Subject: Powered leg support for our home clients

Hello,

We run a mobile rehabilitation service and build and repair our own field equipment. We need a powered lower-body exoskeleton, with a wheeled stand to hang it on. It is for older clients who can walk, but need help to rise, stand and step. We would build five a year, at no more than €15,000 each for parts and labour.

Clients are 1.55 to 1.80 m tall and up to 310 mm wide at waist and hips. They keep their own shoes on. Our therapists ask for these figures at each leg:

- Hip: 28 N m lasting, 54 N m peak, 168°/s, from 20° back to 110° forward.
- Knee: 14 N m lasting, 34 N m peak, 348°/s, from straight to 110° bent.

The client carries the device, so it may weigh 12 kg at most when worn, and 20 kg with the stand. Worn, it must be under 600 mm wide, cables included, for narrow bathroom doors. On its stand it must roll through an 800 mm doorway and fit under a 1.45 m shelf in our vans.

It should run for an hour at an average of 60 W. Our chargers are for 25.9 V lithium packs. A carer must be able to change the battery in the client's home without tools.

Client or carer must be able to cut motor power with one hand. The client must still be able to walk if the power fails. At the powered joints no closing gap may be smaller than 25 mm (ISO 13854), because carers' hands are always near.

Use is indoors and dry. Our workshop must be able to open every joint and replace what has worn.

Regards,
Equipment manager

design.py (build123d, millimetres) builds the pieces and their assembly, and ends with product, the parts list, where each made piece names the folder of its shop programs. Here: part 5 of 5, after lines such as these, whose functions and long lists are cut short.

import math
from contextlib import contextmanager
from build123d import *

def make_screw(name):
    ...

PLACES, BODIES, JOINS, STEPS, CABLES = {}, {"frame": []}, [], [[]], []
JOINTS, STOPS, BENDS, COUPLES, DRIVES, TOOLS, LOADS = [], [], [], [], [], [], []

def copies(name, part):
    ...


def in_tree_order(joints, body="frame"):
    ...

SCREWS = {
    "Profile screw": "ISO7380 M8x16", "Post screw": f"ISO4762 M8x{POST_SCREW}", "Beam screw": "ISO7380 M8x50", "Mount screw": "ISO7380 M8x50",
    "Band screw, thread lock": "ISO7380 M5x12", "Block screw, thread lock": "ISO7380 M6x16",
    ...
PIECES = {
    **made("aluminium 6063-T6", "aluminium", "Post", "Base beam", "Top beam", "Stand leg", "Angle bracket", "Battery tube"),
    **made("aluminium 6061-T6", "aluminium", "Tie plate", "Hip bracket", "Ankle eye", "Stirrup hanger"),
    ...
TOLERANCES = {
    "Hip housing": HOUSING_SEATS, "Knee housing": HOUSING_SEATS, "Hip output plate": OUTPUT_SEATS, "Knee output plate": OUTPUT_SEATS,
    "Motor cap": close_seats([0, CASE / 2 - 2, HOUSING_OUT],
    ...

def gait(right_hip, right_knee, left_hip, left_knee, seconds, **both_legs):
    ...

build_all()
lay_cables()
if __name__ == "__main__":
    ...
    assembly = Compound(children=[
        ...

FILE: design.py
        *copies("Resistor screw", make_screw(SCREWS["Resistor screw"])),  # Resistor screw
        *copies("Master screw", make_screw(SCREWS["Master screw"])),  # Master screw
        *copies("Cover screw", make_screw(SCREWS["Cover screw"])),  # Cover screw
        *copies("Hip cover screw", make_screw(SCREWS["Hip cover screw"])),  # Hip cover screw
        *copies("Amplifier screw", make_screw(SCREWS["Amplifier screw"])),  # Amplifier screw
        *copies("Hood screw", make_screw(SCREWS["Hood screw"])),  # Hood screw
        *copies("Clip screw", make_screw(SCREWS["Clip screw"])),  # Clip screw
        *copies("Band clip screw", make_screw(SCREWS["Band clip screw"])),  # Band clip screw
    ])

    # Rails, all from the 25.9 V 2.8 Ah pack (21 to 29.4 V), through its 30 A fuse, the dock's plug and the main switch.
    # The charging lead goes to the plug's two small ways, and has a 3 A fuse, also in the pack.
    #   motor rail, the pack's voltage, 20 A lasting, 42 A for a second: through two 30 A relays in series; then, for each leg, a 15 A fuse,
    #     three pins of its plug and one 1.5 mm2 core of its harness (10 A lasting, 21 A for a second); back by another such core and four pins.
    #     Each of the stop button's two contacts breaks one relay's coil. The controller reads both contacts and the rail, and so finds a welded relay.
    #     Above 31 V a chopper switches the 12 ohm brake resistor across this rail: 80 W, which the back plate takes up.
    #   logic rail, the pack's voltage, 0.4 A: resettable fuses and a thin core of each harness; stays on when the stop button is pressed,
    #     and for 6 s after the battery fails, from the logic reserve, which a diode parts from the pack and the relays' coils
    #   3.3 V, 0.1 A on the master board; 5 V, 0.1 A from each servo drive for its sensors
    # Each motor: its own servo drive (5.7 A; at peak torque 10.7 A at the hip, 13.1 A at the knee), by three phase wires and the motor plug.
    # Its Hall sensors, ring encoder and absolute encoder: the same drive, each by a lead to the feedback plug. There are no holding brakes or fans.
    # Cuff load cell and shank gauge, on the gauge bar's neck: the amplifier in the knee box, by their leads, then the knee drive's analog inputs by the stacking header.
    #   They read the push on the thigh and on the ankle; the drives assist in proportion, and the joint angles give the phase of the stride.
    # CAN: a twisted pair in each harness; master, left hip, left knee one way, and master, right knee, right hip the other.
    product = {
        "name": "Lower body assistive exoskeleton on its stand",
        "yearly": 5,
        "pieces": PIECES,
        "bodies": BODIES,
        "joins": JOINS,
        "joints": in_tree_order(JOINTS),
        "stops": STOPS,
        "couples": COUPLES,
        "drives": DRIVES,
        "tools": TOOLS,
        "bends": BENDS + [["Left rear strap-1", bar] for bar in ("Thigh bar-1", "Upper bar-1")],
        "cables": CABLES,
        "order": STEPS[0],
        "tolerances": TOLERANCES,
        "show": [
            gait(10, 10, 10, 10, 0.5, stirrup_swivel=-90, hip_lock=10),
            gait(10, 10, 10, 10, 0.4, hip_rotation=15),
            gait(10, 10, 10, 10, 0.4, hip_rotation=0),
            gait(30, 15, -12, 5, 0.6, hip_lock=0),
            gait(20, 50, 15, 5, 0.4),
            gait(-12, 5, 35, 20, 0.8),
            gait(15, 5, 45, 70, 0.5),
            gait(35, 20, 35, 20, 0.5),
            gait(90, 95, 90, 95, 1.2, hip_abduction=10, ankle_flexion=-20, ankle_inversion=10),
            gait(35, 20, 35, 20, 1, hip_abduction=0, ankle_flexion=0, ankle_inversion=0),
            gait(0, 0, 0, 0, 0.8, stirrup_swivel=0),
        ],
        "spec": {"grams": 16000,  # an estimate: 9 kg worn and 7 kg of stand
                 "volts": 25.9, "watts": 60, "run_hours": 1, "loads": LOADS},
    }
